Hello,

We sell pool equipment online under our own brand, and want a corded robotic pool cleaner for private pools. We'd take 60,000 a year, at no more than 210 euros each ex works.

The pools measure up to 15 by 7 m and are up to 2.5 m deep. Our poolside supply stands 3 m from the edge, halfway along a long side. In a two-hour cycle the machine should brush the whole floor and climb and scrub the walls. It has to filter at least 13 cubic metres an hour, hold back dirt down to 100 microns, and store 2.5 litres of debris. Owners should be able to empty it at the poolside without turning it over or touching the dirt.

The supply already exists: 24 V, 180 W at most, with a 12 mm floating three-core cable that ends in an angled M16 plug. You choose the cable's length. The electrics must be IP68 and stay dry at 5 m, that is 0.5 bar. Expect chlorinated or salt water up to 35 °C, and years of sun. A 12 mm test finger must not reach the pump, even while the filter is out.

Our carton takes 500 by 450 by 330 mm, and the courier's rate asks for 9.5 kg or less without the cable. Packed, it has to survive a drop from 0.8 m. People will haul it out full of water, so its handle must carry 200 N.

Returns eat our margin. Our workshop has screwdrivers and little time, so wear parts should be changed without opening anything watertight.

The maker is an injection moulder with a hand assembly line. They can't weld plastics, and they have no two-shot presses.

Please send us a proposal.

## Design

**1. What the pool and the carton ask**

The floor is 105 m². A brush 0.25 m wide covers it once in two hours at 0.06 m/s. The path will overlap a great deal, so I want three passes, or about 0.17 m/s. The load cases are 200 N on the handle, 0.5 bar on the electrics, a stalled track, and a pump pulling on a clogged filter.

**2. Tracks, so that the belly doesn't ground**

The intake has to sit close to the floor, and the hull's underside is only 12 mm up. On four wheels 337 mm apart it would ground on any crest curved tighter than 337² / (8 × 12) = 1.2 m. Two toothed tracks bridge the gap. They run round wheels of 136 mm in front and 75 mm behind, ribs included; the tall front meets walls and steps.

The tracks are moulded in TPE 1.5% short and stretched on, which saves a tensioner. I estimate 36 N in each run.

**3. One drive motor, and water to steer with**

Two drive motors would steer simply, but the second adds 0.55 kg and another large gearbox. Foam blocks bring the robot down to an estimated 3 N in water, so its tracks would have little grip to turn with anyway. The price aim settles it: one 20 W gearmotor drives both tracks, and a 2 W one turns a deflector that sends the pump's jet rearward or to either side.

- The drive turns at 133 rpm. A 12-tooth pinion in the right front wheel's 50-tooth ring gives 32 rpm, or 0.21 m/s at the track's 64 mm pitch radius.
- The wheel gets 5.2 N m, which is 5.2 / 0.064 = 81 N of pull. Hull drag (about 3 N) and weight on a wall (3 N) need 0.4 N m. If the front brush drags with 10 N at 37 mm, it needs 0.37 × 50/12 = 1.5 N m more.
- The right track turns the rear roller, which drives the left track. Half the pull, 40 N at 34 mm, puts 1.4 N m into its 43 mm PVC tube: about 0.25 MPa.
- At a stall the wheel sees 11 N m, and the pinion 11 / 0.05 = 220 N. An HDPE bush through the hull's wall takes that, and spares the gearbox's shaft and seal. A rib behind each wheel stub stops the track from tilting it.
- The deflector's motor turns at 40 rpm, and gears of 14 and 56 teeth bring that to 60 degrees a second.

**4. Two brushes at two speeds**

A second 12-tooth gear in the same ring turns the front brush at 133 rpm, so its fins run at over twice track speed and scrub. The rear brush shares the rear wheels' axle and wipes. Both stand 1 mm below the tracks, so that soft fins bear while the tracks carry. Without two-shot presses, the TPE sleeves are separate and keyed onto their tubes.

**5. The filter lifts out of the top**

A flat screen of the basket's footprint, 216 by 124 mm, has 270 cm². Four mesh panels in the walls have about 650 cm² open, so the mesh clogs later. The mesh is 70 microns. The panels snap in from inside, so the flow presses them onto their seats. A slotted cage keeps leaves off them.

Water enters a 140 by 25 mm slot at 1.0 m/s and lifts a rubber flap, which shuts when the pump stops. The owner lifts the basket by its bail, and its bottom door drops the dirt. Four springs press it up against the lid with about 100 N; I estimate that a clogged filter pulls it down with 79 N.

**6. The pump draws from the hull**

An upright three-blade impeller of 70 mm runs at 2,800 rpm. With a mean lead of 38 mm and 37 cm² of annulus it would move 24 m³/h without slip, so 13 m³/h leaves room for losses. At 0.27 N m it takes 79 W. Because the whole hull is under suction, the cover below the hand well must close it, or water bypasses the filter.

**7. One dry box**

Separately sealed motors would need more housings and wet connectors. One box holds three motors and the board. It can't be welded, and a repair has to open it, so ten screws close it on a 3 mm O-ring squeezed by 23%. Water pressure pushes the lid on.

- The 3.5 mm lid spans 50 mm between ribs: 0.05 × 50² / (2 × 3.5²) = 5 MPa in the plate. The ribs themselves span about 126 mm and carry several times that, so a pressure test has to prove them.
- The pump motor draws 4.5 A, or 108 W, and so sheds 29 W. Poured gap filler leads this into the water.
- Three lip seals, the motors, sockets and cable swivel are bought.

**8. Cable**

The far corner is √(7.5² + 7²) = 10.3 m away. With 2.5 m of depth and 3 m to the supply, that makes 15.8 m, so I choose 18 m. A clamp kinks the cable between three plates and keeps pulls off the plug. The swivel lets out twist.

**Making it at 60,000 a year**

- ASA for hull, shell and lid, because of the sun. Walls are mostly 2.4 to 3.5 mm, with at least 0.6° of draft on deep ones; slides form louvres and wheel stubs.
- Glass-filled PP for box, impeller and drive flange; plain PP for basket and ducts.
- Acetal for wheels, gears and most bushes.
- EPDM flaps with plugs that pull through holes, so they need no screws.
- PVC tubes sawn from extrusion; ballast stamped from stainless steel.

**Assembly and service**

1. Seal and close the motor box; add impeller, ducts and deflector.
2. Fit skirt, ballast and springs to the hull, then lower the unit into its four cups and screw it from below.
3. Fit rollers, drive bush, pinion, wheels and tracks.
4. Pass the cable's plug down through the shell's hand well, plug it in and clamp the cable. Then lower the shell along it, and screw it on from both sides.
5. Clip on accents and track covers; add basket and lid.

Tracks, brushes and running bushes come off with the box shut. To remove the motor unit, the right wheel, pinion and drive bush must come off first. That is slow, and the price of supporting the pinion in the wall.

**Check against the brief**

- Size: met for the robot, 444 × 402 × 296 mm in 500 × 450 × 330. The cable stays plugged in, and whether its coil, float and swivel fit beside the robot is to be tested.
- Mass: met, 8.1 kg of 9.5, which leaves 1.4 for the carton.
- Floor in two hours: speed met at 0.21 m/s, or 33 minutes a pass. The walls' 110 m² take about 35 more, which leaves time for two full floor passes, not three; coverage to be tested.
- Walls and steering: to be tested. Both depend on trim and jet.
- 13 m³/h: to be tested.
- 100 microns: met by the mesh, at 70, but missed at the inlet's chute, where a gap of about 0.45 mm all round lets coarser dirt past. It needs a rubber lip, which isn't in the model yet. Leakage past the covers is to be tested.
- 2.5 litres: met, about 3 inside the cage.
- Emptying: met, through lid and bottom door; fine dirt that clings to the mesh is hosed off.
- Supply: met in normal running, with 4.5 + 1.2 + 0.3 = 6 A of 7.5. A stalled track, at its 2.7 A limit, uses up the whole 7.5 A, so the microcontroller must slow the pump at a stall; whether the supply then cuts out is to be tested.
- Cable reach: met, with 2 m spare.
- IP68 at 5 m: to be tested. Plain lip seals are commonly rated to 0.5 bar at most, and to less at 2,800 rpm, so the pump needs one rated for both.
- Chlorine, salt and sun: to be tested, above all acetal in chlorine. How hot the pump motor gets in water of 35 °C has to be worked out.
- Test finger: met, as each way to the pump is under 12 mm. Louvres are 5.4 mm wide, grille slots 8.3, duct guard about 9, and pump vanes under 8 apart at their narrowest.
- Handle, 200 N: to be tested. It stands 64 mm ahead of the foremost side pegs, so these are loaded most, with about 100 N each.
- Drop: to be tested. The 1.1 kg pump motor hangs on four screws.
- Screwdriver service: met for tracks, brushes and running bushes; missed for lip seals and motors, as changing them opens the dry box. For these I make the whole motor unit a spare part, which the maker closes and pressure-tests and the workshop swaps unopened; each such repair then costs far more than a seal. Would you accept that?
- 210 euros: not costed, and open until parts and assembly are quoted. The single drive motor, the moulded parts and the snap fits serve it.

Weak spots: at full pull, 81 N, the track's return run goes slack, and only deep teeth hold it; it must be moulded shorter, for over 81 / 2 = 41 N in each run. The drive gears overlap barely at a stall; I estimate a contact ratio of 1.05, so the wheel's stub must become stiffer. The springs leave the lid's front edge about 2 mm proud at rest, so lid and latch need stiffening.

design.py (build123d, millimetres) builds the pieces and their assembly, and ends with product, the parts list, where each made piece names the folder of its shop programs. Its other words: bodies: what moves as one, the first standing still; joins: how the copies of a body hold; joints: a tree, each at 0 in the pose drawn; after: joints that move first; holds_by: the pair that keeps a setting, or hand, or load; stops: copies that meet at the end of a range; couples: gears, screws, belts and cables; rolls: how it runs on the floor; springs: their two ends; cables: drawn only; order: each copy with the way it comes from, and how far; show: about six seconds of the product at work; set: formed after fitting; comes_out: pulls right out; along: threaded on before the wire is fixed; in_place: wound, tied or threaded where it sits; limbs: a latch, tab or flap that bends as part of its piece; yearly: how many are made in a year; spec: the ratings, loads, sizes and flows of such a product; drives: what moves each axis. Part 1 of 4:

FILE: design.py
"""Corded, tracked pool cleaner. x across, y rearward from the front axle, z up from the tracks' underside."""

import functools
import math
from collections import namedtuple
from itertools import accumulate

from build123d import *


# ---- Moulding and fastening
WALL = 2.5
DRAFT = 1.0
FINE = 0.6  # least draft, on deep walls, teeth and running faces
LEAN = math.tan(math.radians(FINE))
PILOT, CLEAR, BOSS = 3.3, 4.6, 9  # for 4.2 thread-forming screws
SMALL_PILOT, SMALL_BOSS = 2.3, 6.2  # for 2.9 thread-forming screws
PIN_D, PIN_LENGTH, PIN_HEAD_D, PIN_HEAD_H = 4, 14, 6, 1.2
PIN_TIGHT, PIN_SNUG, PIN_FREE = 3.92, 3.97, 4.3  # the pins' knurl bites in the tight holes, and in the snug ones of glass-filled plastic
SHAFT_D, STEER_D, SEAL_D, SEAL_H = 8, 10, 19, 7  # lip seals 8 x 19 x 7 and 10 x 19 x 7
PLUG_HOLE = 4.2  # for the rubber plugs of skirt and flaps
LEAD_IN = 0.6

# ---- Tracks and wheels
WHEELBASE = 337
FRONT_R = 68  # over the ribs
FRONT_TEETH, REAR_TEETH, TRACK_TEETH = 40, 21, 98
BAND, RIB_H, TOOTH_H, TRACK_FREE = 3, 2.4, 5.9, 0.985  # the last: its free length over its fitted one
FRONT_PITCH_R = FRONT_R - RIB_H - BAND / 2
REAR_PITCH_R = FRONT_PITCH_R * REAR_TEETH / FRONT_TEETH
REAR_R = REAR_PITCH_R + RIB_H + BAND / 2
SPAN = math.hypot(WHEELBASE, FRONT_R - REAR_R)
TILT = math.degrees(math.asin((FRONT_R - REAR_R) / SPAN))  # of the line of centres
FRONT_AXLE, REAR_AXLE = (0, FRONT_R), (WHEELBASE, REAR_R)
TRACK_IN, TRACK_OUT = 157, 197
RIM_IN, RIM_OUT, WEB_X = 158, 189, 176
STUB_D, STUB_END, BUSH_D, PLAY = 30, 180, 35, 0.3
MODULE, RING_TEETH, PINION_TEETH, SHIFT, RING_TIP_R = 2, 50, 12, 0.3, 48.95
MESH = MODULE * (RING_TEETH - PINION_TEETH) / 2
DRIVE_MESH = MESH + 0.25  # the track's pull draws the wheel's ring this far away from the drive pinion
GEAR_IN, GEAR_OUT = 159, 175
DRIVE_ANGLE, BRUSH_ANGLE = 37, 238  # from the front axle
DRIVE_AXLE = (DRIVE_MESH * math.cos(math.radians(DRIVE_ANGLE)), FRONT_R + DRIVE_MESH * math.sin(math.radians(DRIVE_ANGLE)))
BRUSH_AXLE = (MESH * math.cos(math.radians(BRUSH_ANGLE)), FRONT_R + MESH * math.sin(math.radians(BRUSH_ANGLE)))

# ---- Brush rollers
TUBE_D, TUBE_WALL, TUBE_KEYS = 43, 2.2, 4
SLEEVE_R, SLIT = 24, 1.3
FIN_BEND = 1  # the floor presses the soft fins in by this: one row always bears, and the robot, light in water, stays on its tracks
FRONT_HALF, FRONT_TABS, FRONT_FINS, BRUSH_R = 126.5, 19, 18, BRUSH_AXLE[1] + FIN_BEND
REAR_HALF, REAR_TABS, REAR_FINS, REAR_BRUSH_R = 145.5, 11, 14, REAR_R + FIN_BEND
FIN_ROOT, FIN_TIP = 1.8, 1
SWEEP, SWEPT_TABS = 2.2, 4  # degrees a tab, at each end of a row
FRONT_JOURNAL, FRONT_HEX, FRONT_HEX_END, HOLDER_BORE = 12, 10, 169, 17
REAR_JOURNAL, REAR_HEX, REAR_HEX_START, REAR_HEX_END, SLEEVE_D, HOUSING_END = 24, 19, 167, 178, 30, 165
REAR_WEB_T, REAR_WEB_L = 2.9, 35  # the rear adapter's webs: thickness at the root, and reach into the tube
HOLDER_IN, HOLDER_SPIGOT, HOLDER_SLOT_X = 131, 22, 139
HOLDER_SCREWS = [(-27, 66), (4, 26)]

# ---- Track covers
COVER_IN, COVER_FACE, COVER_TOP, COVER_INSET = 193, 199.5, 201, 7
GRID_START, GRID_COUNT = (68, 63), 8
GRID_DOWN, GRID_UP = Vector(13.8, -6.9), Vector(14.4, 4.7)
COVER_POSTS = [(178, 36), (178, 74), (274, 28), (274, 54)]
Clip, CLIP_CATCH = namedtuple("Clip", "y z width thick way"), 0.7  # its barb points up (1) or down (-1)
COVER_CLIPS = [Clip(124, 62, 12, 2.6, 1), Clip(240, 46, 12, 2.6, 1)]
HUB_PILOT, HUB_PILOT_D = (0, FRONT_R + 15), 3
HUB_POSTS, HUB_CLIP = [HUB_PILOT, *((y, FRONT_R - 2.5) for y in (-14, 14))], Clip(0, FRONT_R - 8.5, 7, 2.2, -1)  # they hold the cover's nose on the wheel disc
FLOAT_FRONT, FLOAT_REAR, FLOAT_IN, FLOAT_GAP = 133, 231, 154, 8  # the gap is to the track's teeth

# ---- Chassis
SIDE, TUB_FRONT, TUB_REAR, TUB_CHAMFER = 152, -30, 288, 18
FLOOR, FLOOR_T, TUB_TOP, TUB_WALL = 12, 3, 155, 2.4
FLOOR_TOP = FLOOR + FLOOR_T
CHEEK_R, CHEEK_OUT, TUNNEL_R, SHELF = 58.5, 156.5, 40.5, 70
BRACE_Y, BRACE_T, BRACE_FOOT, BRACE_IN, BRACE_HEAD = 1, 2, 55, 131, 141  # the rib behind each front stub: y, thickness and z at its foot, x in the hull's wall and at its head
ARM_R = 30  # the arm's end keeps the track from running off inward
INLET_W, INLET_L, INLET_TOP = 140, 25, 48
BASKET_Y = 214
UNIT_FEET, FOOT_Z = [(x, y) for x in (-84, 84) for y in (50, 104)], 40
SPRING_SEATS = [(x, BASKET_Y + y) for x in (-90, 90) for y in (-44, 44)]  # near the corners, where the basket's walls back its door
SKIRT_W, SKIRT_L, SKIRT_BAND, SKIRT_GAP = 230, 84, 12, 6.5  # water and dirt pass under the long lips
SKIRT_PLUGS = [(x, BASKET_Y + y * (SKIRT_L - SKIRT_BAND) / 2) for x in (-72, -24, 24, 72) for y in (-1, 1)] + [(x * (SKIRT_W - SKIRT_BAND) / 2, BASKET_Y) for x in (-1, 1)]
BALLAST, BALLAST_STRIPS, BALLAST_SCREWS = (134, BASKET_Y, 27), 3, (-32, 32)  # it balances the drive motor
BALLAST_L, BALLAST_W, BALLAST_T, BALLAST_CORNER, BALLAST_HOLE = 100, 22, 4, 3, 5
BALLAST_POSTS = [(BALLAST[0], BALLAST[1] + y) for y in BALLAST_SCREWS]
DRAIN_PLUGS, DRAIN_PLUG_Z = (-75, -25, 25, 75), 66
GUIDE_PLAY, GUIDE_RAMP_Z, GUIDE_RAMP = 1, 49, 20  # round the basket: play, and where and how steeply the lead-in begins
SHELL_SCREWS, SHELL_PEGS = ([(y, 144) for y in pair] for pair in ((176, 226), (58, 114)))
DENT_IN, DENT_OUT, DENT_W = 157.5, 159.8, 12  # the shell's wall where its screws sit, under the accents
ACCENT_CLIPS = [Clip(y, 146, 10, 2, -1) for y in (86, 256)]
LIGHT_Z, LIGHT_W, LIGHT_H = 108, 47, 6
LAMP_Y, LAMP_Z, LAMP_EARS = -20.7, LIGHT_Z - 4, (-30, 30)

# ---- Skin: height, half width, front, rear, and how full the front and rear corners are
SKIN = [(80, 169, -43, 361, 3.8, 5.8), (150, 166, -35, 357, 3.2, 5.5), (220, 154, -29, 340, 2.7, 5), (290, 128, -26, 282, 2.1, 4.4)]
WIDEST = 75
# Top: place along the robot, height of the crown, radius across, and how much further the shoulders fall
CROWN = [(-60, 280, 312, 0), (25, 283, 248, 0), (110, 286, 228, 0), (195, 295, 335, 0), (280, 283, 560, 12), (365, 226, 400, 50)]
SHOULDER = 130
SHELL_WALL, SEAT, LEDGE, ACCENT_T = 3.5, 2.7, 3, 1.6
FRONT_HEM = [(0, 85), (45, 86), (86, 90), (111, 94), (124, 97), (135, 105), (143, 118), (149, 130), (157, 138), (175, 140)]  # x, z
SIDE_HEM = [(15, 138), (152, 113), (245, 139), (330, 151), (380, 151)]  # y, z
GROOVE_LINE, GROOVES, GROOVE_PITCH, GROOVE_DEPTH = [(-50, 136), (130, 177.5), (320, 234)], 15, 8.25, 0.6
GROOVE_STARTS = {0: 79, 1: 72, 2: 66, 10: 48, 11: 76, 12: 87, 13: 90, 14: 90}  # x at which those begin that don't cross the front
SEAMS = [((45, 216), (45, 228)), ((79, 217), (79, 237)), ((87.5, 250), (87.5, 262))]  # x, z: by the cable's slot
SEAMS += [((side * 76, 139), (side * 60, 161)) for side in (-1, 1)]  # round the name's field
SEAMS += [((side * 26, 111), (side * 48, 111)) for side in (-1, 1)]  # the light's brow
LOUVRES, LOUVRE_W, LOUVRE_FIELD = 7, 5.4, [(50, 225), (122, 227), (160, 186), (78, 158)]
WINDOW = [(0, 226), (40, 228), (66, 233), (81, 242), (85, 253), (82, 263)]  # the handle window's lower edge and side
WINDOW_TOP, AIR_VENT = 272, (0, -19)
WELL_W, WELL_FRONT, WELL_REAR, WELL_SKIRT = 180, 13, 61, 13
LID_EDGE, LID_BOW, LID_GAP = 80, 27, 1.4  # the lid's front edge, and how far it bows back at the sides
LID_REAR, LID_CORNER = (115, 303), 24
POCKET_W, POCKET_FRONT, POCKET_DAM, POCKET_REAR, POCKET_Z = 101, 44, 73.4, 94, 250
BEAD = [(53, 2.4), (75, 2.2), (97, 1.5), (116, 0.5)]  # along the lid's front edge: x, height
DECK_SCREWS, DECK_DROP, EAR_R = [(-104, 30), (104, 30), (-70, 74), (70, 74)], 14, 6.5
GROMMET, GROMMET_Z, GROMMET_CUP, GROMMET_HOLE, CABLE_D = (66, -5), 229, 28, 20, 12
CABLE_RUN = [((66, 11, 253), (0, 1, 0.5)), ((67, 28, 265), (0.1, 1, 1)), ((76, 46, 282), (0.5, 0.75, 0.35)), ((108, 76, 279), (0.75, 0.6, -0.35)), ((150, 105, 250), (0.6, 0.55, -0.6)), ((195, 196, 156), (0.2, 0.7, -0.7)), ((210, 290, 72), (0.05, 0.78, -0.6)), ((211, 370, 25), (-0.15, 0.95, -0.2)), ((172, 402, 21), (-1, 0.05, 0))]
LEAD_Y, FLOAT_X, FLOAT_R, SWIVEL_X, SWIVEL_R = 402, 60, 21, -50, 16  # where float and swivel lie behind the robot
HINGE, LID_OPEN, HEEL_FACE, HEEL_R = (322.5, 236), 100, -2, 33
TONGUE_HALF, TONGUE_END, BLADE_T, FORK_OUT = 70.5, 335, 4.2, 80.4  # the lid's tongue, which runs down the rear slope to the hinge
OUTLET_X, OUTLET_L, OUTLET_Y = [10.6 * (k - 3.5) for k in range(8)], 15, (273.5, 291, 313.5)  # the grille's slots
HANDLE_RIBS = [(-12, 112), (-5.5, 152), (1, 176), (7.5, 176)]  # y, length
LATCH_PIVOT, LATCH_HALF, LATCH_EAR, LATCH_OPEN, LATCH_SPRING_Y = (90, 264), 40, 42.2, 14, 107
BARB_FALL = 0.4  # the latch's barb falls toward its tip, which so swings in under the catch
NECK_LOW, NECK_TOP, PADDLE_ARCH = 5.2, 8.6, 240  # the latch's neck, above its pivot, and the radius across its paddle
LINER_Z, LINER_W, LINER_FRONT, DUCT_HALF, LINER_SCREWS = 240, 208, 99, 46, [(x, y) for x in (-84, 84) for y in (168, 258)]

# ---- Motor unit
BOX_HALF, BOX_FRONT, BOX_REAR, BOX_FLOOR, BOX_TOP, BOX_WALL, BOX_LID_T = 112, -5, 127, 58, 128, 3.2, 3.5
BOX_Y, BOX_LID_TOP = (BOX_FRONT + BOX_REAR) / 2, BOX_TOP + BOX_LID_T
BOX_SCREWS = [(x, y) for x in (-92, -45, 45, 92) for y in (BOX_FRONT - 10, BOX_REAR + 10)] + [(x, 72) for x in (-BOX_HALF - 10, BOX_HALF + 10)]
CORD, CORD_GROOVE = 3, 2.3
PUMP, PUMP_FACE, PUMP_EAR_R, SUMP_R, SUMP_Z = (0, 78), 116, 38, 36.5, 24
PORT_X, PORT_SCREW_R, PORT_TURN, FLANGE_T, GEARBOX_PCD = 122, 35, 135, 3, 35
DRIVE_SHAFT_END, DRIVE_FLAT, DRIVE_FLAT_L = 147, 2.75, 13
PINION_JOURNAL, PINION_HUB, PINION_STEP = 16.2, 14, SIDE - 8
DRIVE_BUSH_D, DRIVE_BUSH_IN, DRIVE_BUSH_FACE, DRIVE_NECK_END = 20.5, 133.5, 155, 144
IMPELLER_R, IMPELLER_Z, IMPELLER_H, BLADES = 35, 156, 20, 3
BLADE = [(50, 29, 1.2), (0, 38, 2.4), (-50, 47, 1.2)]  # from the leading edge to the trailing one: degrees, lead a turn, thickness
BLADE_STATIONS = range(BLADE[-1][0], BLADE[0][0] + 1, 20)
PUMP_SHAFT_END = IMPELLER_Z + IMPELLER_H - 6 - PUMP_FACE
TRAY_Z, CEILING_Z, CHAMBER_R, PORT_HALF, RISER_HALF, RISER_FRONT, RISER_REAR = 180, 222, 42.5, 27, 43, 124, 146
HOOD_H = CEILING_Z - TRAY_Z - 0.8
TRAY_POSTS, TRAY_POST_TOP = [(x, y) for x in (-66, 66) for y in (38, 126)], 159.5
TRAY_FOOT_Y, TRAY_FOOT_L, TRAY_FOOT_H = 102, 104, 7
STEER_MODULE, STEER_TEETH, STEER_PINION_TEETH, STEER_ANGLE, STEER_GEAR_Z = 1.5, 56, 14, -53, 225
STEER_MESH = STEER_MODULE * (STEER_TEETH + STEER_PINION_TEETH) / 2
STEER = (PUMP[0] + STEER_MESH * math.cos(math.radians(STEER_ANGLE)), PUMP[1] + STEER_MESH * math.sin(math.radians(STEER_ANGLE)))
STEER_EAR, STEER_SHAFT_Z, STEER_BORE, STEER_BORE_DEPTH, STEER_SET_Z = 18, PUMP_FACE + 2, 4, 10, 4
STEER_SHAFT_LENGTH, STEER_END_D, STEER_END_L, STEER_FLAT = STEER_GEAR_Z - STEER_SHAFT_Z, 7, 8, 2.5
STEER_TIP, STEER_TAP_DEPTH, STEER_STOP_R, STEER_RIB = STEER_SHAFT_LENGTH + STEER_END_L - 0.1, 7, 28, 2.4
SOCKET, SOCKET_D, SOCKET_TURN, PLUG_Z, PLUG_OUTLET = (-83, 16), 16, -15, BOX_LID_TOP + 3, (28, 23)
LIGHT_SOCKET, LIGHT_SOCKET_D, LIGHT_SOCKET_TURN, LIGHT_LEAD_D = (86, 17), 12, -45, 3.8
SOCKET_CORD, SOCKET_GROOVE = 1.5, 1.2
CABLE_Z, CLAMP_SQUEEZE, CLAMP_T, CLAMP_PITCH, CLAMP_TOOTH = PLUG_Z + PLUG_OUTLET[1], 1, 4, 12, 2.5
CLAMP_Z, CLAMP_SCREWS = CABLE_Z + CABLE_D / 2 - CLAMP_SQUEEZE, [(0, SOCKET[1] + y) for y in (-10.5, 10.5)]
FILLER_TOP = BOX_FLOOR + 1
BOARD_AT, BOARD_W, BOARD_L, BOARD_T, BOARD_CORNER, BOARD_HOLE = (76, 74, 70), 56, 92, 1.6, 2, 3.2
BOARD_PLUGS = {"supply": (-11, -39), "drive": (4, -39), "light": (14, -39), "deflector": (-22, 22), "pump": (-21, -14)}
POUCH, POUCH_W, POUCH_L, POUCH_H = (-76, 94), 50, 36, 9
BOARD_HOLES = [(x * (BOARD_W / 2 - 4.5), y * (BOARD_L / 2 - 4.5)) for x in (-1, 1) for y in (-1, 1)]

# ---- Filter basket
BASKET_W, BASKET_L, BASKET_Z, BASKET_H, COLLAR_STEP, BASKET_LIFT = 216, 124, 37, 187, 8, 480
COLLAR_TOP = LINER_Z - 2.2 - BASKET_Z
PANEL_H, PANEL_MID, LONG_PANEL, SHORT_PANEL = 152, 98, 186, 94
PANEL_D, PANEL_SEAT, PANEL_FLANGE, BARB_W, MESH_T = 9, 5, 3.5, 10, 0.5  # depth, height of the face that seats, and its width
HANDLE_Z, HANDLE_HALF, DOOR_HINGE, DOOR_KNUCKLE, DOOR_OPEN = BASKET_H + 7, 62.6, (BASKET_W / 2 + 5.5, 0), 38, 271
DOOR_RIB_L, DOOR_RIB_T, DOOR_RIB_H = 200, 2.2, 14
CHIMNEY_TOP, FLAP_PLUGS, FLAP_PLUG_Y, SPRING_CUP = 30, (-50, 0, 50), -11, 3

LOW = (Align.CENTER, Align.CENTER, Align.MIN)
CUT, KEEP = Mode.SUBTRACT, Mode.INTERSECT
SIDES = (-1, 1)


# ======== Features that many pieces share
def pegs(places, d, root, tip, on=Plane.XY, mode=Mode.ADD, draft=FINE):
    """Round posts or core pins, d across at the tip and drafted toward the root."""
    wide = d + 2 * abs(tip - root) * math.tan(math.radians(draft))
    ends = (wide, d) if tip > root else (d, wide)
    with Locations(on.offset(min(root, tip))), Locations(*places):
        if draft:
            Cone(ends[0] / 2, ends[1] / 2, abs(tip - root), align=LOW, mode=mode)
        else:
            Cylinder(d / 2, abs(tip - root), align=LOW, mode=mode)


def bores(places, d, start, end, on=Plane.XY):
    """Short holes, without draft."""
    pegs(places, d, start, end, on, CUT, 0)


def lead_in(places, d, face, into, on=Plane.XY, spigot=False):
    """Chamfers a bore's mouth or a spigot's end, from that face into the piece (1 or -1)."""
    r = d / 2
    if spigot:
        section = outline((r - LEAD_IN, 0), (r + 0.3, into * (LEAD_IN + 0.3)), (r + 0.3, 0))
    else:
        section = outline((0, 0), (r + LEAD_IN, 0), (r - 2 * LEAD_IN, into * 3 * LEAD_IN), (0, into * 3 * LEAD_IN))
    for place in places:
        axle = on.offset(face).location * Pos(*place)
        revolve(axle * (Plane.XZ * section), Axis(axle), mode=CUT)


def drawn(sketch, root, tip, on=Plane.XY, mode=Mode.ADD, draft=FINE):
    """A sketch extruded from root to tip, narrowing by the draft."""
    way = on.z_dir * (1 if tip > root else -1)
    extrude(on.offset(root) * sketch, amount=abs(tip - root), dir=way, taper=draft, mode=mode)


def turned(*points, mode=Mode.ADD):
    """A section of (radius, height) points revolved about z."""
    revolve(Plane.XZ * outline(*points), Axis.Z, mode=mode)


def outline(*points, radius=0):
    with BuildSketch() as sketch:
        Polygon(*points, align=None)
        if radius:
            fillet(sketch.vertices(), radius)
    return sketch.sketch


def plates(places, width, length, radius=0):
    with BuildSketch() as sketch:
        with Locations(*places):
            RectangleRounded(width, length, radius) if radius else Rectangle(width, length)
    return sketch.sketch


def both_sides(half):
    """A right half's points and their mirror images, in order."""
    return [*half, *((-x, y) for x, y in reversed(half) if x)]


def polar(radius, degrees, centre=(0, 0)):
    return (centre[0] + radius * math.cos(math.radians(degrees)), centre[1] + radius * math.sin(math.radians(degrees)))


def hexagon(across):
    with BuildSketch() as sketch:
        RegularPolygon(across / 2, 6, major_radius=False)
    return sketch.sketch


def flatted(d, flat, both=False):
    """A shaft's section with a flat, or two, at that distance from the axis."""
    with BuildSketch() as sketch:
        Circle(d / 2)
        with PolarLocations(flat + d / 2, 2 if both else 1):
            Rectangle(d, d, mode=CUT)
    return sketch.sketch


def involute(module, teeth, shift, root, tip, thinner):
    """A 20 degree spur gear with a tooth on +x, its teeth thinner by so much on each flank."""
    pitch, pressure = module * teeth / 2, math.radians(20)
    base, unwind = pitch * math.cos(pressure), lambda a: math.tan(a) - a
    half = (module * (math.pi / 4 + shift * math.tan(pressure)) - thinner) / pitch + unwind(pressure)
    start = max(root, base)
    flank = [(r, math.degrees(half - unwind(math.acos(base / r)))) for r in (start, (start + tip) / 2, tip)]
    edges = []
    for k in range(teeth):
        at, step = 360 * k / teeth, 360 / teeth
        rise, fall = [polar(r, at - a) for r, a in flank], [polar(r, at + a) for r, a in reversed(flank)]
        edges += [Edge.make_three_point_arc(*rise), Edge.make_line(rise[-1], fall[0]), Edge.make_three_point_arc(*fall)]
        gap = [fall[-1], *([polar(root, at + flank[0][1]), polar(root, at + step - flank[0][1])] if root < base else []), polar(start, at + step - flank[0][1])]
        edges += [Edge.make_line(a, b) for a, b in zip(gap, gap[1:])]
    return Face(Wire(edges))


def gear_teeth(root_z, tip_z, *gear, mode=Mode.ADD):
    """A gear of (module, teeth, shift, root, tip, thinner), drafted from root_z to tip_z."""
    module, teeth, shift, root, tip, thinner = gear
    less = abs(tip_z - root_z) * LEAN
    loft([Pos(Z=z) * involute(module, teeth, shift, root - e, tip - e, thinner + e) for z, e in ((root_z, 0), (tip_z, less))], ruled=True, mode=mode)


def through(rows, at):
    """The rows' other columns on the smooth curve through them, where the first column is at."""
    weights = [math.prod((at - b[0]) / (a[0] - b[0]) for b in rows if b is not a) for a in rows]
    return [sum(w * row[k] for w, row in zip(weights, rows)) for k in range(1, len(rows[0]))]


def clip(at, root, outer, inner, slope=0.0):
    """A finger that reaches along -x from its root, and catches a wall between outer and inner: squarely, or on a face that slopes back by so much."""
    inside = inner - 0.15
    more = 2 * (root - inside + 5) * LEAN
    drawn(plates([(at.y, at.z)], at.width + more, at.thick + more), root, inside - 5, Plane.YZ)
    notch = [(inside, -CLIP_CATCH), (outer + 0.3, -CLIP_CATCH), (outer + 0.3, 2), (inside - slope, 2)]
    ramp = [(inside - 5.5, -1.3), (inside - 1, 0.2), (inside - 5.5, 2)]
    for shape in (notch, ramp):
        extrude(Plane.XZ.offset(-at.y) * outline(*((x, at.z + at.way * (at.thick / 2 + v)) for x, v in shape)), amount=at.width, both=True, mode=CUT)


def clip_window(at, grow=0.0):
    return plates([(at.y, at.z - at.way * (0.2 + CLIP_CATCH))], at.width + 1 + 2 * grow, at.thick + 0.6 + 2 * grow)


def crush_ribs(crest, back, root, tip, draft=FINE):
    """Eight thin ribs along z that take up a seat's play; crest and back are their radii at the tip."""
    wider = abs(tip - root) * math.tan(math.radians(draft))
    section = Plane.XZ * outline((crest, tip), (back, tip), (back + wider, root), (crest + wider, root))
    for k in range(8):
        extrude(Rot(Z=45 * (k + 0.5)) * section, amount=0.5, both=True)


def mirrored(part):
    with BuildPart() as other:
        add(part.mirror(Plane.YZ))
    return other.part


# ======== The skin
def skin_point(z, degrees):
    half, front, rear, full_front, full_rear = through(SKIN, z)
    c, s = polar(1, degrees)
    full, reach = (full_front, WIDEST - front) if s < 0 else (full_rear, rear - WIDEST)
    r = (abs(c) ** full + abs(s) ** full) ** (-1 / full)
    return Vector(half * r * c, WIDEST + reach * r * s, z)


def skin_normal(z, degrees):
    return (skin_point(z, degrees + 0.1) - skin_point(z, degrees - 0.1)).cross(skin_point(z + 1, degrees) - skin_point(z, degrees)).normalized()


def skin_outline(z, inset):
    """The skin's level section, inset square to the surface."""
    def point(degrees):
        normal = skin_normal(z, degrees)
        return skin_point(z, degrees) - Vector(normal.X, normal.Y) * (inset / (1 - normal.Z**2))

    halves, steps = [], 16
    for start in (0, 180):
        points = [point(start + 180 * k / steps) for k in range(steps + 1)]
        ways = [Vector(0, points[1].Y - points[0].Y), Vector(0, points[-1].Y - points[-2].Y)]
        halves.append(Edge.make_spline(points, ways, parameters=list(range(steps + 1)), scale=False))
    return Wire(halves)


@functools.cache
def barrel(inset=0.0):
    """All that lies within the body's walls, less an inset."""
    return Solid.make_loft([skin_outline(z, inset) for z in range(70, 296, 75)])


def top(x, y):
    crown, radius, fall = through(CROWN, y)
    return crown - x * x / (2 * radius) - fall * (x / SHOULDER) ** 4


def beneath(height, depth, half, stations):
    """All that lies deeper than depth under the surface z = height(x, y)."""
    def point(x, y):
        slopes = height(x + 0.5, y) - height(x - 0.5, y), height(x, y + 0.5) - height(x, y - 0.5)
        return Vector(x, y, height(x, y) - depth * math.hypot(1, *slopes))

    sections = []
    for y in stations:
        arch = [point(half * k / 4, y) for k in range(-4, 5)]
        corners = [arch[-1], Vector(half, y, -200), Vector(-half, y, -200), arch[0]]
        sections.append(Wire([Edge.make_spline(arch, parameters=list(range(9))), *(Edge.make_line(a, b) for a, b in zip(corners, corners[1:]))]))
    return Solid.make_loft(sections)


@functools.cache
def dome(depth=0.0):
    """All that lies under the top, less a depth."""
    return beneath(top, depth, 176, range(-70, 381, 45))


def bead(stations, across):
    """A low ridge on the top, through (x, y, height), 4 wide along across."""
    sections = []
    for x, y, height in stations:
        corners = [(Vector(x, y) + Vector(across) * u, v) for u, v in ((-2.1, -0.5), (2.1, -0.5), (0.7, height), (-0.7, height))]
        sections.append(Wire.make_polygon([(at.X, at.Y, top(at.X, at.Y) + v) for at, v in corners]))
    return Solid.make_loft(sections)


def scoop(x, y):
    """The floor of the hand well: hollow at the window, crowned at the rear."""
    share = 1 - (1 - (y + 28) / 100) ** 2
    return (223 + 14 * (x / 85) ** 2) * (1 - share) + (top(x, WELL_REAR) - 16.5) * share


@functools.cache
def scoop_floor(depth=0.0):
    return beneath(scoop, depth, 120, range(-50, 71, 20))


def groove_bands(first, count, width, rise=0.0):
    """Bands along the grooves' line, seen from the side."""
    with BuildSketch() as bands:
        for k in range(first, first + count):
            low, high = ([(y, z + k * GROOVE_PITCH + rise + side * width / 2) for y, z in GROOVE_LINE] for side in (-1, 1))
            with BuildLine():
                ThreePointArc(*low)
                ThreePointArc(*high)
                Line(low[0], high[0])
                Line(low[-1], high[-1])
            make_face()
    return bands.sketch


@functools.cache
def under_hem(rise=0.0):
    """All that lies below the shell's lower edge."""
    with BuildPart() as under:
        with BuildSketch(Plane.XZ.offset(-SIDE_HEM[0][0])):
            with BuildLine():
                hem = Spline(*((x, z + rise) for x, z in [*((-x, z) for x, z in FRONT_HEM[:0:-1]), *FRONT_HEM]))
                Polyline(hem @ 1, (200, (hem @ 1).Y), (200, 40), (-200, 40), (-200, (hem @ 0).Y), hem @ 0)
            make_face()
        extrude(amount=90)
        with BuildSketch(Plane.YZ) as side:
            Polygon(*((y, z + rise) for y, z in SIDE_HEM), (SIDE_HEM[-1][0], 40), (SIDE_HEM[0][0], 40), align=None)
            fillet(side.vertices().filter_by(lambda v: 100 < v.X < 340), 30)
        extrude(amount=200, both=True)
    return under.part


def accent_field(grow=0.0):
    """The accent, seen from the side."""
    with BuildSketch() as field:
        add(groove_bands(0, 1, 130, -68.5 + grow))
        Polygon((17 - grow, 90), (17 - grow, 144), (24 - grow, 152), (24, 260), (292 + grow, 260), (358 + grow, 90), align=None, mode=KEEP)
    return field.sketch


def well(grow=0.0, front=WELL_FRONT):
    """The hand well behind the handle, in plan."""
    with BuildSketch() as plan:
        with Locations((0, (front + WELL_REAR) / 2)):
            Rectangle(WELL_W + 2 * grow, WELL_REAR - front + 2 * grow)
        fillet(plan.vertices().group_by(Axis.Y)[-1], 25 + grow)
        fillet(plan.vertices().group_by(Axis.Y)[0], 12 + grow)
    return plan.sketch


def lid_field(forward=0.0):
    """The lid's bounds, in plan."""
    with BuildSketch() as plan:
        with BuildLine():
            edge = ThreePointArc((-180, LID_EDGE + 1.5 * LID_BOW - forward), (0, LID_EDGE - forward), (180, LID_EDGE + 1.5 * LID_BOW - forward))
            Polyline(edge @ 1, *both_sides([(165, 160), LID_REAR]), edge @ 0)
        make_face()
        fillet(plan.vertices().group_by(Axis.Y)[-1], LID_CORNER)
    return plan.sketch


def tongue(grow=0.0):
    """The lid's tongue, in plan."""
    return plates([(0, LID_REAR[1])], 2 * (TONGUE_HALF + grow), 2 * (TONGUE_END - LID_REAR[1] + grow))


# ======== Shell, deck, lid
def handle_window():
    with BuildSketch() as window:
        with BuildLine():
            edge = Spline(*((-x, z) for x, z in WINDOW[:0:-1]), *WINDOW)
            ThreePointArc(edge @ 1, (0, WINDOW_TOP), edge @ 0)
        make_face()
    return window.sketch


def seat_z(place):
    """Where the deck's boss stands in its cup."""
    return round(top(*place) - DECK_DROP, 1)


def vee(points):
    """A cutter of diamond section that runs through the points, laid on the skin."""
    walls = [face for face in barrel().faces() if face.bounding_box(optimal=False).size.Z > 100]
    sections = []
    for before, at, after in zip([points[0], *points], points, [*points[1:], points[-1]]):
        spot = Plane(min((wall.location_at(at) for wall in walls), key=lambda place: (place.position - at).length))
        out, across = spot.z_dir * GROOVE_DEPTH, spot.z_dir.cross(after - before).normalized() * GROOVE_DEPTH
        sections.append([spot.origin + way for way in (out + 2 * across, -out, out - 2 * across, 3 * out)])
    run = [0, *accumulate((b - a).length for a, b in zip(points, points[1:]))]
    rails = [Edge.make_spline(list(corner), parameters=run) for corner in zip(*sections)]
    flanks = [Face.make_surface_from_curves(rails[k - 1], rails[k]) for k in range(4)]
    return Solid(Shell([*flanks, *(Face(Wire.make_polygon(sections[k])) for k in (0, -1))])).fix()


def groove_course(k):
    """Points along the right half of a groove, until it nears the top edge or the rear."""
    points = []
    for step in range(-180, 150):
        at = skin_point(180, step / 2)
        for _ in range(3):
            at = skin_point(through(GROOVE_LINE, at.Y)[0] + k * GROOVE_PITCH, step / 2)
        if at.Z > top(at.X, at.Y) - 5 or at.Y > 306:
            break
        if at.X > GROOVE_STARTS.get(k, -1):
            points.append(at)
    count = max(3, round(len(points) / 11))
    return [points[round(i * (len(points) - 1) / count)] for i in range(count + 1)]


def grooves():
    cutters = []
    for k in range(GROOVES):
        right = groove_course(k)
        left = [Vector(-p.X, p.Y, p.Z) for p in reversed(right)]
        cutters += [vee(left), vee(right)] if k in GROOVE_STARTS else [vee(left[:-1] + right)]
    return Compound(cutters)


def on_front(x, z):
    """The point of the skin's front at that x and z."""
    return min((skin_point(z, -step / 10) for step in range(1801)), key=lambda at: abs(at.X - x))


def seams():
    return Compound([vee([on_front(*start), on_front((start[0] + end[0]) / 2, (start[1] + end[1]) / 2), on_front(*end)]) for start, end in SEAMS])


@functools.cache
def shell_room():
    with BuildPart() as ribs:  # under the handle
        for y, length in HANDLE_RIBS:
            drawn(plates([(0, y)], length, 2.3), 285, 255)
        with BuildSketch(Plane.XZ):
            with BuildLine():
                arch = ThreePointArc((-110, WINDOW_TOP - 15.5), (0, WINDOW_TOP + 0.3), (110, WINDOW_TOP - 15.5))
                Polyline(arch @ 1, (110, 250), (-110, 250), arch @ 0)
            make_face()
        extrude(amount=20, both=True, mode=CUT)
    stop = [Vector(HEEL_FACE, -r).rotate(Axis.Z, -LID_OPEN) for r in (HEEL_R + 5, HEEL_R - 9)]  # where the open lid's heels bear
    with BuildPart() as forks:  # of the lid's hinge
        drawn(plates([(0, HINGE[0])], 2 * TONGUE_HALF + 7.8, 2 * HEEL_R + 1), 290, HINGE[1] - 12)
        extrude(Plane.YZ * Pos(*HINGE) * outline(*stop, (-8, -13), (-40, -13)), amount=90, both=True, mode=CUT)
        extrude(Plane.YZ * Pos(*HINGE) * outline((-7.2, 40), (-6.6, -3.4), (-3.4, -6.6), (30, -6.6), (30, 40)), amount=135, both=True)
    with BuildPart() as room:
        add(barrel(SHELL_WALL))
        add(dome(SEAT + LEDGE), mode=KEEP)
        for place in DECK_SCREWS:
            pegs([place], BOSS + 1.5 + 2 * WALL, 290, seat_z(place) - WALL, mode=CUT)
        add([ribs.part, forks.part], mode=CUT)
        for y, z in SHELL_SCREWS:  # the backs of the dents
            drawn(plates([(side * (DENT_IN + 6), y) for side in SIDES], 12 + 2 * (200 - z) * LEAN, DENT_W + 6), 200, z - 8.3, mode=CUT)
    return room.part


@functools.cache
def shell_outside():
    """The shell before it is hollowed and cut to its hem."""
    with BuildPart() as recess:
        extrude(Plane.YZ * accent_field(0.3), amount=180, both=True)
        add(barrel(ACCENT_T + 0.2), mode=CUT)
    with BuildSketch() as louvres:
        add(groove_bands(0, LOUVRES, LOUVRE_W, LOUVRE_W / 2 - 1))
        add(outline(*LOUVRE_FIELD), mode=KEEP)
    with BuildSketch() as bay:
        add(well(WALL + 0.4))
        add(plates([(0, 90)], POCKET_W + 2 * WALL + 1, 70))
        add(plates([(0, 201)], BASKET_W + 22, 174, 20))
    with BuildPart() as notch:  # for the lid's tongue, with a stop at each side, and steps by which the pins go in
        drawn(tongue(0.4), 290, HINGE[1] - 16)
        drawn(plates([(side * TONGUE_HALF, HINGE[0] - HEEL_R) for side in SIDES], 10, 17.4), HINGE[1], HINGE[1] + 10.8, mode=CUT)
        drawn(plates([(side * (TONGUE_HALF + 33), HINGE[0] + 16) for side in SIDES], 60, 40), 270, HINGE[1] - 3.6)
        for side in SIDES:
            with BuildSketch(Plane.YZ.offset(side * (TONGUE_HALF + 2))):
                with Locations(HINGE):
                    Circle(4.8)
                    Polygon((-5, 4.8), (0, 4.8), (4.8, 0), (5, -4.5), (-5, -4.5), align=None)
            extrude(amount=side * (FORK_OUT - TONGUE_HALF - 2), mode=CUT)
        pegs([HINGE], PIN_TIGHT, -FORK_OUT, FORK_OUT, Plane.YZ, draft=0)
    with BuildPart() as openings:
        drawn(handle_window(), 45, -2, Plane.XZ, draft=0)
        drawn(plates([(0, LIGHT_Z)], LIGHT_W + 0.5, LIGHT_H + 0.5, 0.5), 50, 30, Plane.XZ)
        drawn(bay.sketch, 300, 235, draft=0)
        drawn(plates([AIR_VENT], 9, 4, 1.9), 290, 274, draft=0)
        for place in DECK_SCREWS:
            pegs([place], BOSS + 1.5, 290, seat_z(place))
        pegs(DECK_SCREWS, CLEAR, 240, 280, draft=0)
        for side in SIDES:
            pegs(SHELL_PEGS, BOSS + 0.6, side * 150, side * 172, Plane.YZ, draft=0)
            drawn(plates([(y, z + 13) for y, z in SHELL_SCREWS], DENT_W, 38, 5), side * 172, side * DENT_OUT, Plane.YZ)
            pegs(SHELL_SCREWS, CLEAR, side * 150, side * 172, Plane.YZ, draft=0)
            for at in ACCENT_CLIPS:
                drawn(clip_window(at, 0.9), side * 172, side * 155, Plane.YZ)
    with BuildPart() as shell:
        add(barrel())
        for side in SIDES:
            drawn(louvres.sketch, side * 172, side * 138, Plane.YZ, CUT, 0)
        add(shell.part.cut(grooves()).cut(seams()), mode=Mode.REPLACE)
        add(dome(SEAT), mode=KEEP)
        add(recess.part, mode=CUT)
        add(openings.part, mode=CUT)
        add(notch.part, mode=CUT)
    return shell.part


def make_shell():
    with BuildPart() as shell:
        add(shell_outside())
        add(under_hem(), mode=CUT)
        add(shell_room(), mode=CUT)
    return shell.part


@functools.cache
def make_left_accent():
    with BuildPart() as bosses:  # two pegs pin the shell to the chassis, and two clips hold the accent on
        pegs(SHELL_PEGS, BOSS + 4.2, 172, SIDE, Plane.YZ)
        add(barrel(ACCENT_T + 0.19), mode=CUT)
        pegs(SHELL_PEGS, BOSS, 172, SIDE - 4, Plane.YZ)
        for at in ACCENT_CLIPS:
            clip(at, 172, SIDE, side_face(at.z), 1.5)  # at 60 degrees, so that about 40 N prise it out
        add(barrel(ACCENT_T / 2), mode=KEEP)
    with BuildPart() as hollows:
        pegs(SHELL_PEGS, BOSS - 4, SIDE - 5, 172, Plane.YZ)
        add(barrel(ACCENT_T - 0.1), mode=KEEP)
    with BuildPart() as accent:
        drawn(accent_field(), 60, 180, Plane.YZ, draft=0)
        add(barrel(), mode=KEEP)
        add(barrel(ACCENT_T), mode=CUT)
        add(under_hem(), mode=CUT)
        add(bosses.part)
        add(hollows.part, mode=CUT)
    return accent.part


def make_right_accent():
    return mirrored(make_left_accent())


def deck_room():
    with BuildPart() as hanging:
        drawn(well(WALL), 290, 240)
        add(dome(WELL_SKIRT), mode=CUT)
        for place in DECK_SCREWS:
            pegs([place], BOSS, 290, seat_z(place))
            pegs([place], PILOT - 0.1, seat_z(place) - 1, seat_z(place) + 11.6, mode=CUT)
    with BuildPart() as room:
        add(dome(WALL))
        add(hanging.part, mode=CUT)
    return room.part


def deck_outside():
    with BuildPart() as deck:
        add(barrel())
        add(dome(), mode=KEEP)
        drawn(lid_field(LID_GAP), 200, 310, mode=CUT, draft=0)
        drawn(plates([(0, 260)], 400, 220), 200, 310, mode=CUT, draft=0)
        drawn(well(), 290, 240, mode=CUT)
        drawn(plates([(0, 75)], POCKET_W, 40), 290, 240, mode=CUT)
        drawn(plates([AIR_VENT], 9, 4, 1.9), 290, 274, mode=CUT, draft=0)
        for side in SIDES:  # lips beside the latch
            add(bead([(side * BEAD[0][0], y, height) for y, height in ((WELL_REAR + 1, 0.6), (WELL_REAR + 10, 1.8), (LID_EDGE + 0.5, BEAD[0][1]))], (1, 0)))
    return deck.part


def make_deck():
    with BuildPart() as deck:
        add(deck_outside())
        add(deck_room(), mode=CUT)
    return deck.part


def pocket_plan(grow=0.0):
    """The finger pocket under the latch, which runs out at the rear."""
    return plates([(0, POCKET_REAR)], POCKET_W + 2 * grow, 2 * (POCKET_REAR - POCKET_FRONT + grow), 8 + grow)


def cover_ear(place):
    """A front ear hangs on the well's side; a rear one on the well's back and on the pocket, which bears the latch's pull."""
    out, inward = abs(place[0]), 0 if place[0] > 0 else 180
    with BuildSketch() as ear:
        with Locations(place):
            Circle(EAR_R)
            for reach, turn in [(17, 90), (out - POCKET_W / 2, inward)] if place[1] > WELL_REAR else [(out - WELL_W / 2, inward)]:
                Rectangle(reach, 2 * EAR_R, rotation=turn, align=(Align.MAX, Align.CENTER))
    return ear.sketch


def grommet_cup(grow=0.0):
    """The cable's recess, which runs out at the front."""
    with BuildSketch() as cup:
        with Locations((GROMMET[0], GROMMET[1] + 4)):
            Circle(GROMMET_CUP / 2 + grow)
            Rectangle(GROMMET_CUP + 2 * grow, 30, align=(Align.CENTER, Align.MAX))
    return cup.sketch


def make_pump_cover():
    """The pump draws from the hull under it, so its walls close up to shell, deck, lid and latch."""
    with BuildPart() as air:
        drawn(well(0, -60), 290, 210)
        add(scoop_floor(), mode=CUT)
        drawn(pocket_plan(), 290, POCKET_Z)
        drawn(grommet_cup(0.5), 280, GROMMET_Z)
    with BuildPart() as handle_walls:
        drawn(plates([(side * (WELL_W / 2 + 0.9), -1.5) for side in SIDES], 2.2, 37), 250, 280)
        drawn(well(WALL + 0.3), 240, 290, mode=CUT, draft=0)
        add(dome(SEAT + LEDGE + 0.2), mode=KEEP)
    with BuildPart() as pocket_walls:
        drawn(plates([(side * (POCKET_W / 2 + 0.9), (WELL_REAR + WALL + POCKET_REAR) / 2) for side in SIDES], 2.1, POCKET_REAR - WELL_REAR - WALL - 0.6), 262, 290)
        add(dome(WALL + 0.3), mode=KEEP)
    with BuildPart() as cover:
        drawn(well(WALL, -60), 290, 210)
        add(scoop_floor(WALL), mode=CUT)
        drawn(pocket_plan(WALL), 290, POCKET_Z - WALL)
        drawn(grommet_cup(WALL + 0.5), 270, GROMMET_Z - WALL)
        for x, y in DECK_SCREWS[:2]:  # gussets that tie the front ears to the wall
            ear_top = seat_z((x, y)) - WALL
            section = [(WELL_W / 2 + u, ear_top + v) for u, v in ((0, 0), (2.8, 0), (2.4, 10), (0, 10))]
            extrude(Plane.XZ.offset(-y) * outline(*((math.copysign(u, x), z) for u, z in section)), amount=EAR_R, both=True)
        add(dome(WELL_SKIRT + 0.3), mode=KEEP)
        for place in DECK_SCREWS:
            drawn(cover_ear(place), seat_z(place) - WALL, seat_z(place) - 2 * WALL, draft=0)
        add(air.part, mode=CUT)
        add([handle_walls.part, pocket_walls.part])
        add(barrel(SHELL_WALL + 0.2), mode=KEEP)
        drawn(plates([(0, POCKET_REAR + 30)], 130, 60), 290, 230, mode=CUT, draft=-FINE)
        drawn(plates([(0, POCKET_DAM)], POCKET_W + 1.6, 2.4), POCKET_Z, LATCH_PIVOT[1] + NECK_LOW - 0.3)  # ends the pocket, under the latch's neck
        drawn(plates([(0, POCKET_REAR - 1.8)], 2 * LATCH_HALF - 1, 2.4), POCKET_Z, LATCH_PIVOT[1] - 5.5)  # stiffens the catch
        drawn(plates([(0, LATCH_PIVOT[0] - 10)], 18, 10), 240, 260, mode=CUT, draft=0)  # the latch hooks in here
        bores(DECK_SCREWS, CLEAR, 235, 270)
        bores([GROMMET], GROMMET_HOLE, GROMMET_Z - 5, GROMMET_Z + 1)
        drawn(plates([(GROMMET[0], GROMMET[1] - 15)], CABLE_D + 0.4, 30), GROMMET_Z - 5, GROMMET_Z + 1, mode=CUT, draft=0)  # the cable is laid in through this slot
    return cover.part


def make_top_float():
    """A foam block under the hand well. With it and the ballast the robot sinks level, and weighs 0.3 kg in water."""
    with BuildPart() as block:
        drawn(plates([(-35, 10.5)], 104, 44, 10), 270, 202, draft=1.5)
        add(scoop_floor(WALL + 0.05), mode=KEEP)
    return block.part


def liner_seat(place):
    """Where the lid's boss stands on the liner's tower."""
    return round(top(*place) - 14, 1)


def lid_room():
    blade_x, heel = TONGUE_HALF - BLADE_T / 2, [(HEEL_FACE, 10 - HEEL_R), (HEEL_FACE, -HEEL_R), (HEEL_FACE + 10, -HEEL_R)]
    with BuildPart() as blades:  # they carry the hinge's eyes, and end in heels that stop the open lid
        drawn(plates([(side * (blade_x + 2), HINGE[0]) for side in SIDES], BLADE_T + 4, 76), 290, 200)
        drawn(plates([(side * blade_x, 230) for side in SIDES], 2.8, 140), 295, 245)
        extrude(Plane.YZ * Pos(*HINGE) * outline((-160, 58), (-55, 15), (-32, 13.5), (-21, 11.5), *heel, (11, -20), (20, -20), (20, 58)), amount=90, both=True, mode=KEEP)
    with BuildPart() as flap:
        drawn(tongue(), 290, 200)
        add(barrel(WALL), mode=CUT)
        add(blades.part)
        drawn(plates([(0, TONGUE_END - 90)], 2 * TONGUE_HALF, 180), 290, 200, mode=KEEP)
    with BuildPart() as baffle:  # shuts the pocket over the latch's neck
        neck = LATCH_PIVOT[1] + NECK_TOP + 0.2
        drawn(plates([(0, POCKET_REAR - 1.5)], POCKET_W, 2.1), 290, neck - 2)
        extrude(Plane.XZ * outline(*both_sides([(0, 295), (60, 295), (60, neck - 60 * LEAN), (0, neck)])), amount=120, both=True, mode=KEEP)
    with BuildPart() as room:
        add(dome(WALL))
        add(flap.part, mode=CUT)
        for place in LINER_SCREWS:
            pegs([place], BOSS, 300, liner_seat(place), mode=CUT)
            pegs([place], PILOT - 0.1, liner_seat(place) - 1, liner_seat(place) + 11.2)
        pegs([(0, LATCH_SPRING_Y)], 4, 295, LATCH_PIVOT[1] + NECK_TOP + 0.1, mode=CUT)  # the latch rests against this
        add(baffle.part, mode=CUT)
    return room.part


def lid_outside():
    with BuildPart() as bounds:
        drawn(lid_field(), 200, 310, draft=0)
        drawn(tongue(), 290, 200)
        drawn(plates([(x, y) for x in OUTLET_X for y in OUTLET_Y], 8.3, OUTLET_L, 2), 292, 240, mode=CUT)  # the pump's outlet
        bores([HINGE], PIN_FREE, -90, 90, Plane.YZ)
    with BuildPart() as lid:
        add(barrel())
        add(dome(), mode=KEEP)
        add(bounds.part, mode=KEEP)
        for side in SIDES:
            add(bead([(side * x, LID_EDGE + 2.5 + 1.5 * LID_BOW * (x / 180) ** 2, height) for x, height in BEAD], (0, 1)))
    return lid.part


def make_lid():
    with BuildPart() as lid:
        add(lid_outside())
        add(lid_room(), mode=CUT)
    return lid.part


@functools.cache
def make_lid_liner():
    floor = LINER_Z + WALL
    with BuildSketch() as ear:
        with Locations(LATCH_PIVOT):
            Circle(5)
        Polygon(polar(5, 72, LATCH_PIVOT), polar(5, -90, LATCH_PIVOT), (LINER_FRONT, floor + 12), (LINER_FRONT, floor), (RISER_FRONT - 1, floor), (RISER_FRONT - 1, LATCH_PIVOT[1] - 5.5), align=None)
    with BuildPart() as ears:  # they carry the latch
        drawn(plates([(side * LATCH_EAR, 104) for side in SIDES], 4, 44), floor, LATCH_PIVOT[1] + 6)
        extrude(Plane.YZ * ear.sketch, amount=60, both=True, mode=KEEP)
    with BuildPart() as duct:
        drawn(plates([(0, 230)], 2 * DUCT_HALF, 2 * (230 - RISER_FRONT + WALL)), floor, 300)
        drawn(plates([(0, 240)], 2 * (DUCT_HALF - WALL) - 1.3, 2 * (240 - RISER_FRONT) - 0.6), floor, 300, mode=CUT, draft=-FINE)
        add(dome(WALL + 0.3), mode=KEEP)
    with BuildPart() as liner:
        with BuildSketch(Plane.XY.offset(LINER_Z)):
            with Locations((0, BASKET_Y)):
                RectangleRounded(LINER_W, BASKET_L - 10, 12)
            with Locations((0, 220)):
                Rectangle(2 * DUCT_HALF, 2 * (220 - LINER_FRONT))
        extrude(amount=WALL)
        for x, y in (place for place in LINER_SCREWS if place[1] < BASKET_Y):  # ribs that tie the front towers to the duct, which bears the latch's pull
            span = abs(x) - DUCT_HALF + 1
            drawn(plates([(x - math.copysign(span / 2, x), y)], span, 2.2), floor, liner_seat((x, y)) - 1)
        for place in LINER_SCREWS:
            pegs([place], 15.5, LINER_Z, liner_seat(place))
            pegs([place], 10.5, LINER_Z - 1, liner_seat(place) - WALL, mode=CUT)
        add([duct.part, ears.part])
        add(barrel(WALL + 0.3), mode=KEEP)
        pegs([(0, LATCH_SPRING_Y)], 4.4, floor, LATCH_PIVOT[1] + 0.6)  # the latch's spring and stop
        drawn(plates([(0, (RISER_FRONT + RISER_REAR) / 2 + 0.5)], 2 * RISER_HALF - 2, RISER_REAR - RISER_FRONT - 1, 2), LINER_Z - 1, floor + 1, mode=CUT, draft=0)
        bores(LINER_SCREWS, CLEAR, LINER_Z, 290)
        bores([(side * 30, BASKET_Y) for side in SIDES], 3, LINER_Z, floor)  # they let the air out of the basket
        bores([LATCH_PIVOT], PIN_TIGHT, -60, 60, Plane.YZ)
    return liner.part


def paddle_band(top_at, under_at):
    """A layer of the latch's paddle between two depths, arched across like the lid."""
    with BuildSketch(Plane.YZ) as section:
        with BuildLine():
            upper, lower = (ThreePointArc((-33, 12.5 - depth), (-25, 16 - depth), (-14, 17.5 - depth)) for depth in (top_at, under_at))
            Line(upper @ 0, lower @ 0)
            Line(upper @ 1, lower @ 1)
        make_face()
    arch = Axis((0, 0, 17.5 - PADDLE_ARCH), (0, 1, 0))
    return Solid.revolve(section.sketch.face().rotate(arch, -14), 28, arch)

@functools.cache
def make_latch():
    """About its pivot, which lies along x. Its neck fills the pocket from wall to wall."""
    catch, half = POCKET_Z - WALL - 0.3 - LATCH_PIVOT[1], POCKET_W / 2 - 0.6
    neck = outline((-18, NECK_LOW), (-18.6, 18), (-15, 18), (-15, NECK_TOP), (4.5, NECK_TOP), (4.5, NECK_LOW))
    hook = outline((-9.5, NECK_LOW + 1), (-6.3, NECK_LOW + 1), (-6.3, catch), (-5, catch), (-3, catch - BARB_FALL), (-3, catch - 1), (-7.5, catch - 5), (-9.5, catch - 5))
    tail = outline((3, NECK_TOP), (23, NECK_TOP), (23, NECK_LOW), (3, NECK_LOW))
    with BuildPart() as paddle:
        add(paddle_band(-1, 3.3))
        extrude(outline(*both_sides([(0, -32), (30, -31.4), (half - 0.5, -30), (half - 0.5, -16.5), (0, -16.5)])), amount=30, mode=KEEP)
    with BuildPart() as grip_lines:
        add(paddle_band(-1, 0.5))
        drawn(plates([(x, -25) for x in (-27, -9, 9, 27)], 1.2, 30), 0, 30, mode=KEEP, draft=0)
    with BuildPart() as latch:
        for side in SIDES:
            drawn(neck, 0, side * half, Plane.YZ)
        add(paddle.part)
        add(paddle_band(-10, 0), mode=CUT)
        add(grip_lines.part, mode=CUT)
        for side in SIDES:
            drawn(hook, 0, side * 7, Plane.YZ)
            drawn(tail, 0, side * 15, Plane.YZ)
            drawn(plates([(0, NECK_LOW - 0.6)], 3.3, 3.4), 0, side * (LATCH_HALF - 1), Plane.YZ)
            pegs([(0, 0)], 8, 0, side * LATCH_HALF, Plane.YZ)
        for side in SIDES:
            pegs([(0, 0)], PIN_FREE - 0.5, side * (LATCH_HALF + 1), side * 1.5, Plane.YZ, CUT)
    return latch.part


@functools.cache
def make_light_window():
    """Its face lies toward -y, level with the shell's."""
    half = LIGHT_W / 2
    with BuildPart() as window:
        for side in SIDES:
            drawn(outline(*both_sides([(0, -1.2), (half + 0.9, -0.9), (half + 0.9, -0.1), (half, -0.1), (half, SHELL_WALL + 0.9), (half + 0.6, SHELL_WALL + 0.9), (half - 0.3, 6.5), (half - 1.1, 6.5), (half - 1.1, 1.2), (0, 1.2)])), 0, side * LIGHT_H / 2, draft=0)
        extrude(Plane.XZ * plates([(0, 0)], LIGHT_W + 2, LIGHT_H, 1.6), amount=10, both=True, mode=KEEP)
    return window.part


# ======== Chassis
def tub_plan(inset=0.0, end_inset=0.0):
    """The hull in plan: its sides inset by so much, its front and rear by that much."""
    side, front, rear = SIDE - inset, TUB_FRONT + end_inset, TUB_REAR - end_inset
    with BuildSketch() as plan:
        with BuildLine():
            ThreePointArc((-95, front + 6.5), (0, front), (95, front + 6.5))
            for way in SIDES:
                ThreePointArc((way * 95, front + 6.5), (way * (122 - inset / 2), front + 17), (way * (side - 12), front + 40))
                Polyline((way * (side - 12), front + 40), (way * side, front + 46), (way * side, rear - 7), (way * (SIDE - TUB_CHAMFER), rear))
            Line((TUB_CHAMFER - SIDE, rear), (SIDE - TUB_CHAMFER, rear))
        make_face()
    return plan.sketch


def tunnel(grow=0.0):
    """The front brush's tunnel, seen from the side."""
    y, z = BRUSH_AXLE
    with BuildSketch() as arch:
        with Locations(BRUSH_AXLE):
            Circle(TUNNEL_R + grow)
        Polygon((y + TUNNEL_R + grow, z), (y + TUNNEL_R + grow + 2, 0), (-80, 0), (-80, z), align=None)
    return arch.sketch


def cheek_face(z):
    """x of the drafted inner face of cheeks and rear arms."""
    return SIDE - 4 + (FRONT_R + CHEEK_R - z) * LEAN


def side_face(z):
    """x of the hull's drafted inner wall."""
    return SIDE - TUB_WALL - (TUB_TOP - z) * LEAN


def rear_face(z):
    """y of the hull's drafted rear wall, outside."""
    return TUB_REAR - (TUB_TOP - z) * LEAN


def outboard():
    """All that lies outside the left cheek's inner face, seen from the front."""
    return outline((cheek_face(-20), -20), (210, -20), (210, 170), (cheek_face(170), 170))


def arm_outline(inset=0.0):
    with BuildSketch() as arm:
        Polygon((258 + inset, FLOOR + inset), (WHEELBASE, FLOOR + inset), (WHEELBASE, REAR_R + ARM_R - inset), (TUB_REAR + 4, SHELF - inset), (258 + inset, SHELF - inset), align=None)
        with Locations(REAR_AXLE):
            Circle(ARM_R - inset)
        with Locations((WHEELBASE, FLOOR + inset)):
            Rectangle(100, 30, align=(Align.CENTER, Align.MAX), mode=CUT)
    return arm.sketch


def cheek_outline(inset=0.0):
    with BuildSketch() as cheek:
        with Locations(FRONT_AXLE):
            Circle(CHEEK_R - inset)
        with Locations((0, FLOOR + inset)):
            Rectangle(100, 30, align=(Align.CENTER, Align.MAX), mode=CUT)
    return cheek.sketch


def brace_edge():
    """The left brace's outer edge, from the cheek's top to the hull's rim; seen from the front."""
    start = FRONT_R + CHEEK_R - 1
    return [(cheek_face(start) + 1, start), (BRACE_HEAD, TUB_TOP - 2)]


@functools.cache
def tub_room(grow=0.0):
    """The inside of the hull."""
    with BuildPart() as room:
        drawn(tub_plan(TUB_WALL - grow, FLOOR_T - grow), FLOOR_TOP - grow, TUB_TOP + 1, draft=0)
        draft(room.faces().filter_by(Plane.XY, reverse=True), Plane.XY.offset(TUB_TOP), -FINE)
        extrude(Plane.YZ * tunnel(FLOOR_T - grow), amount=160, both=True, mode=CUT)
    return room.part
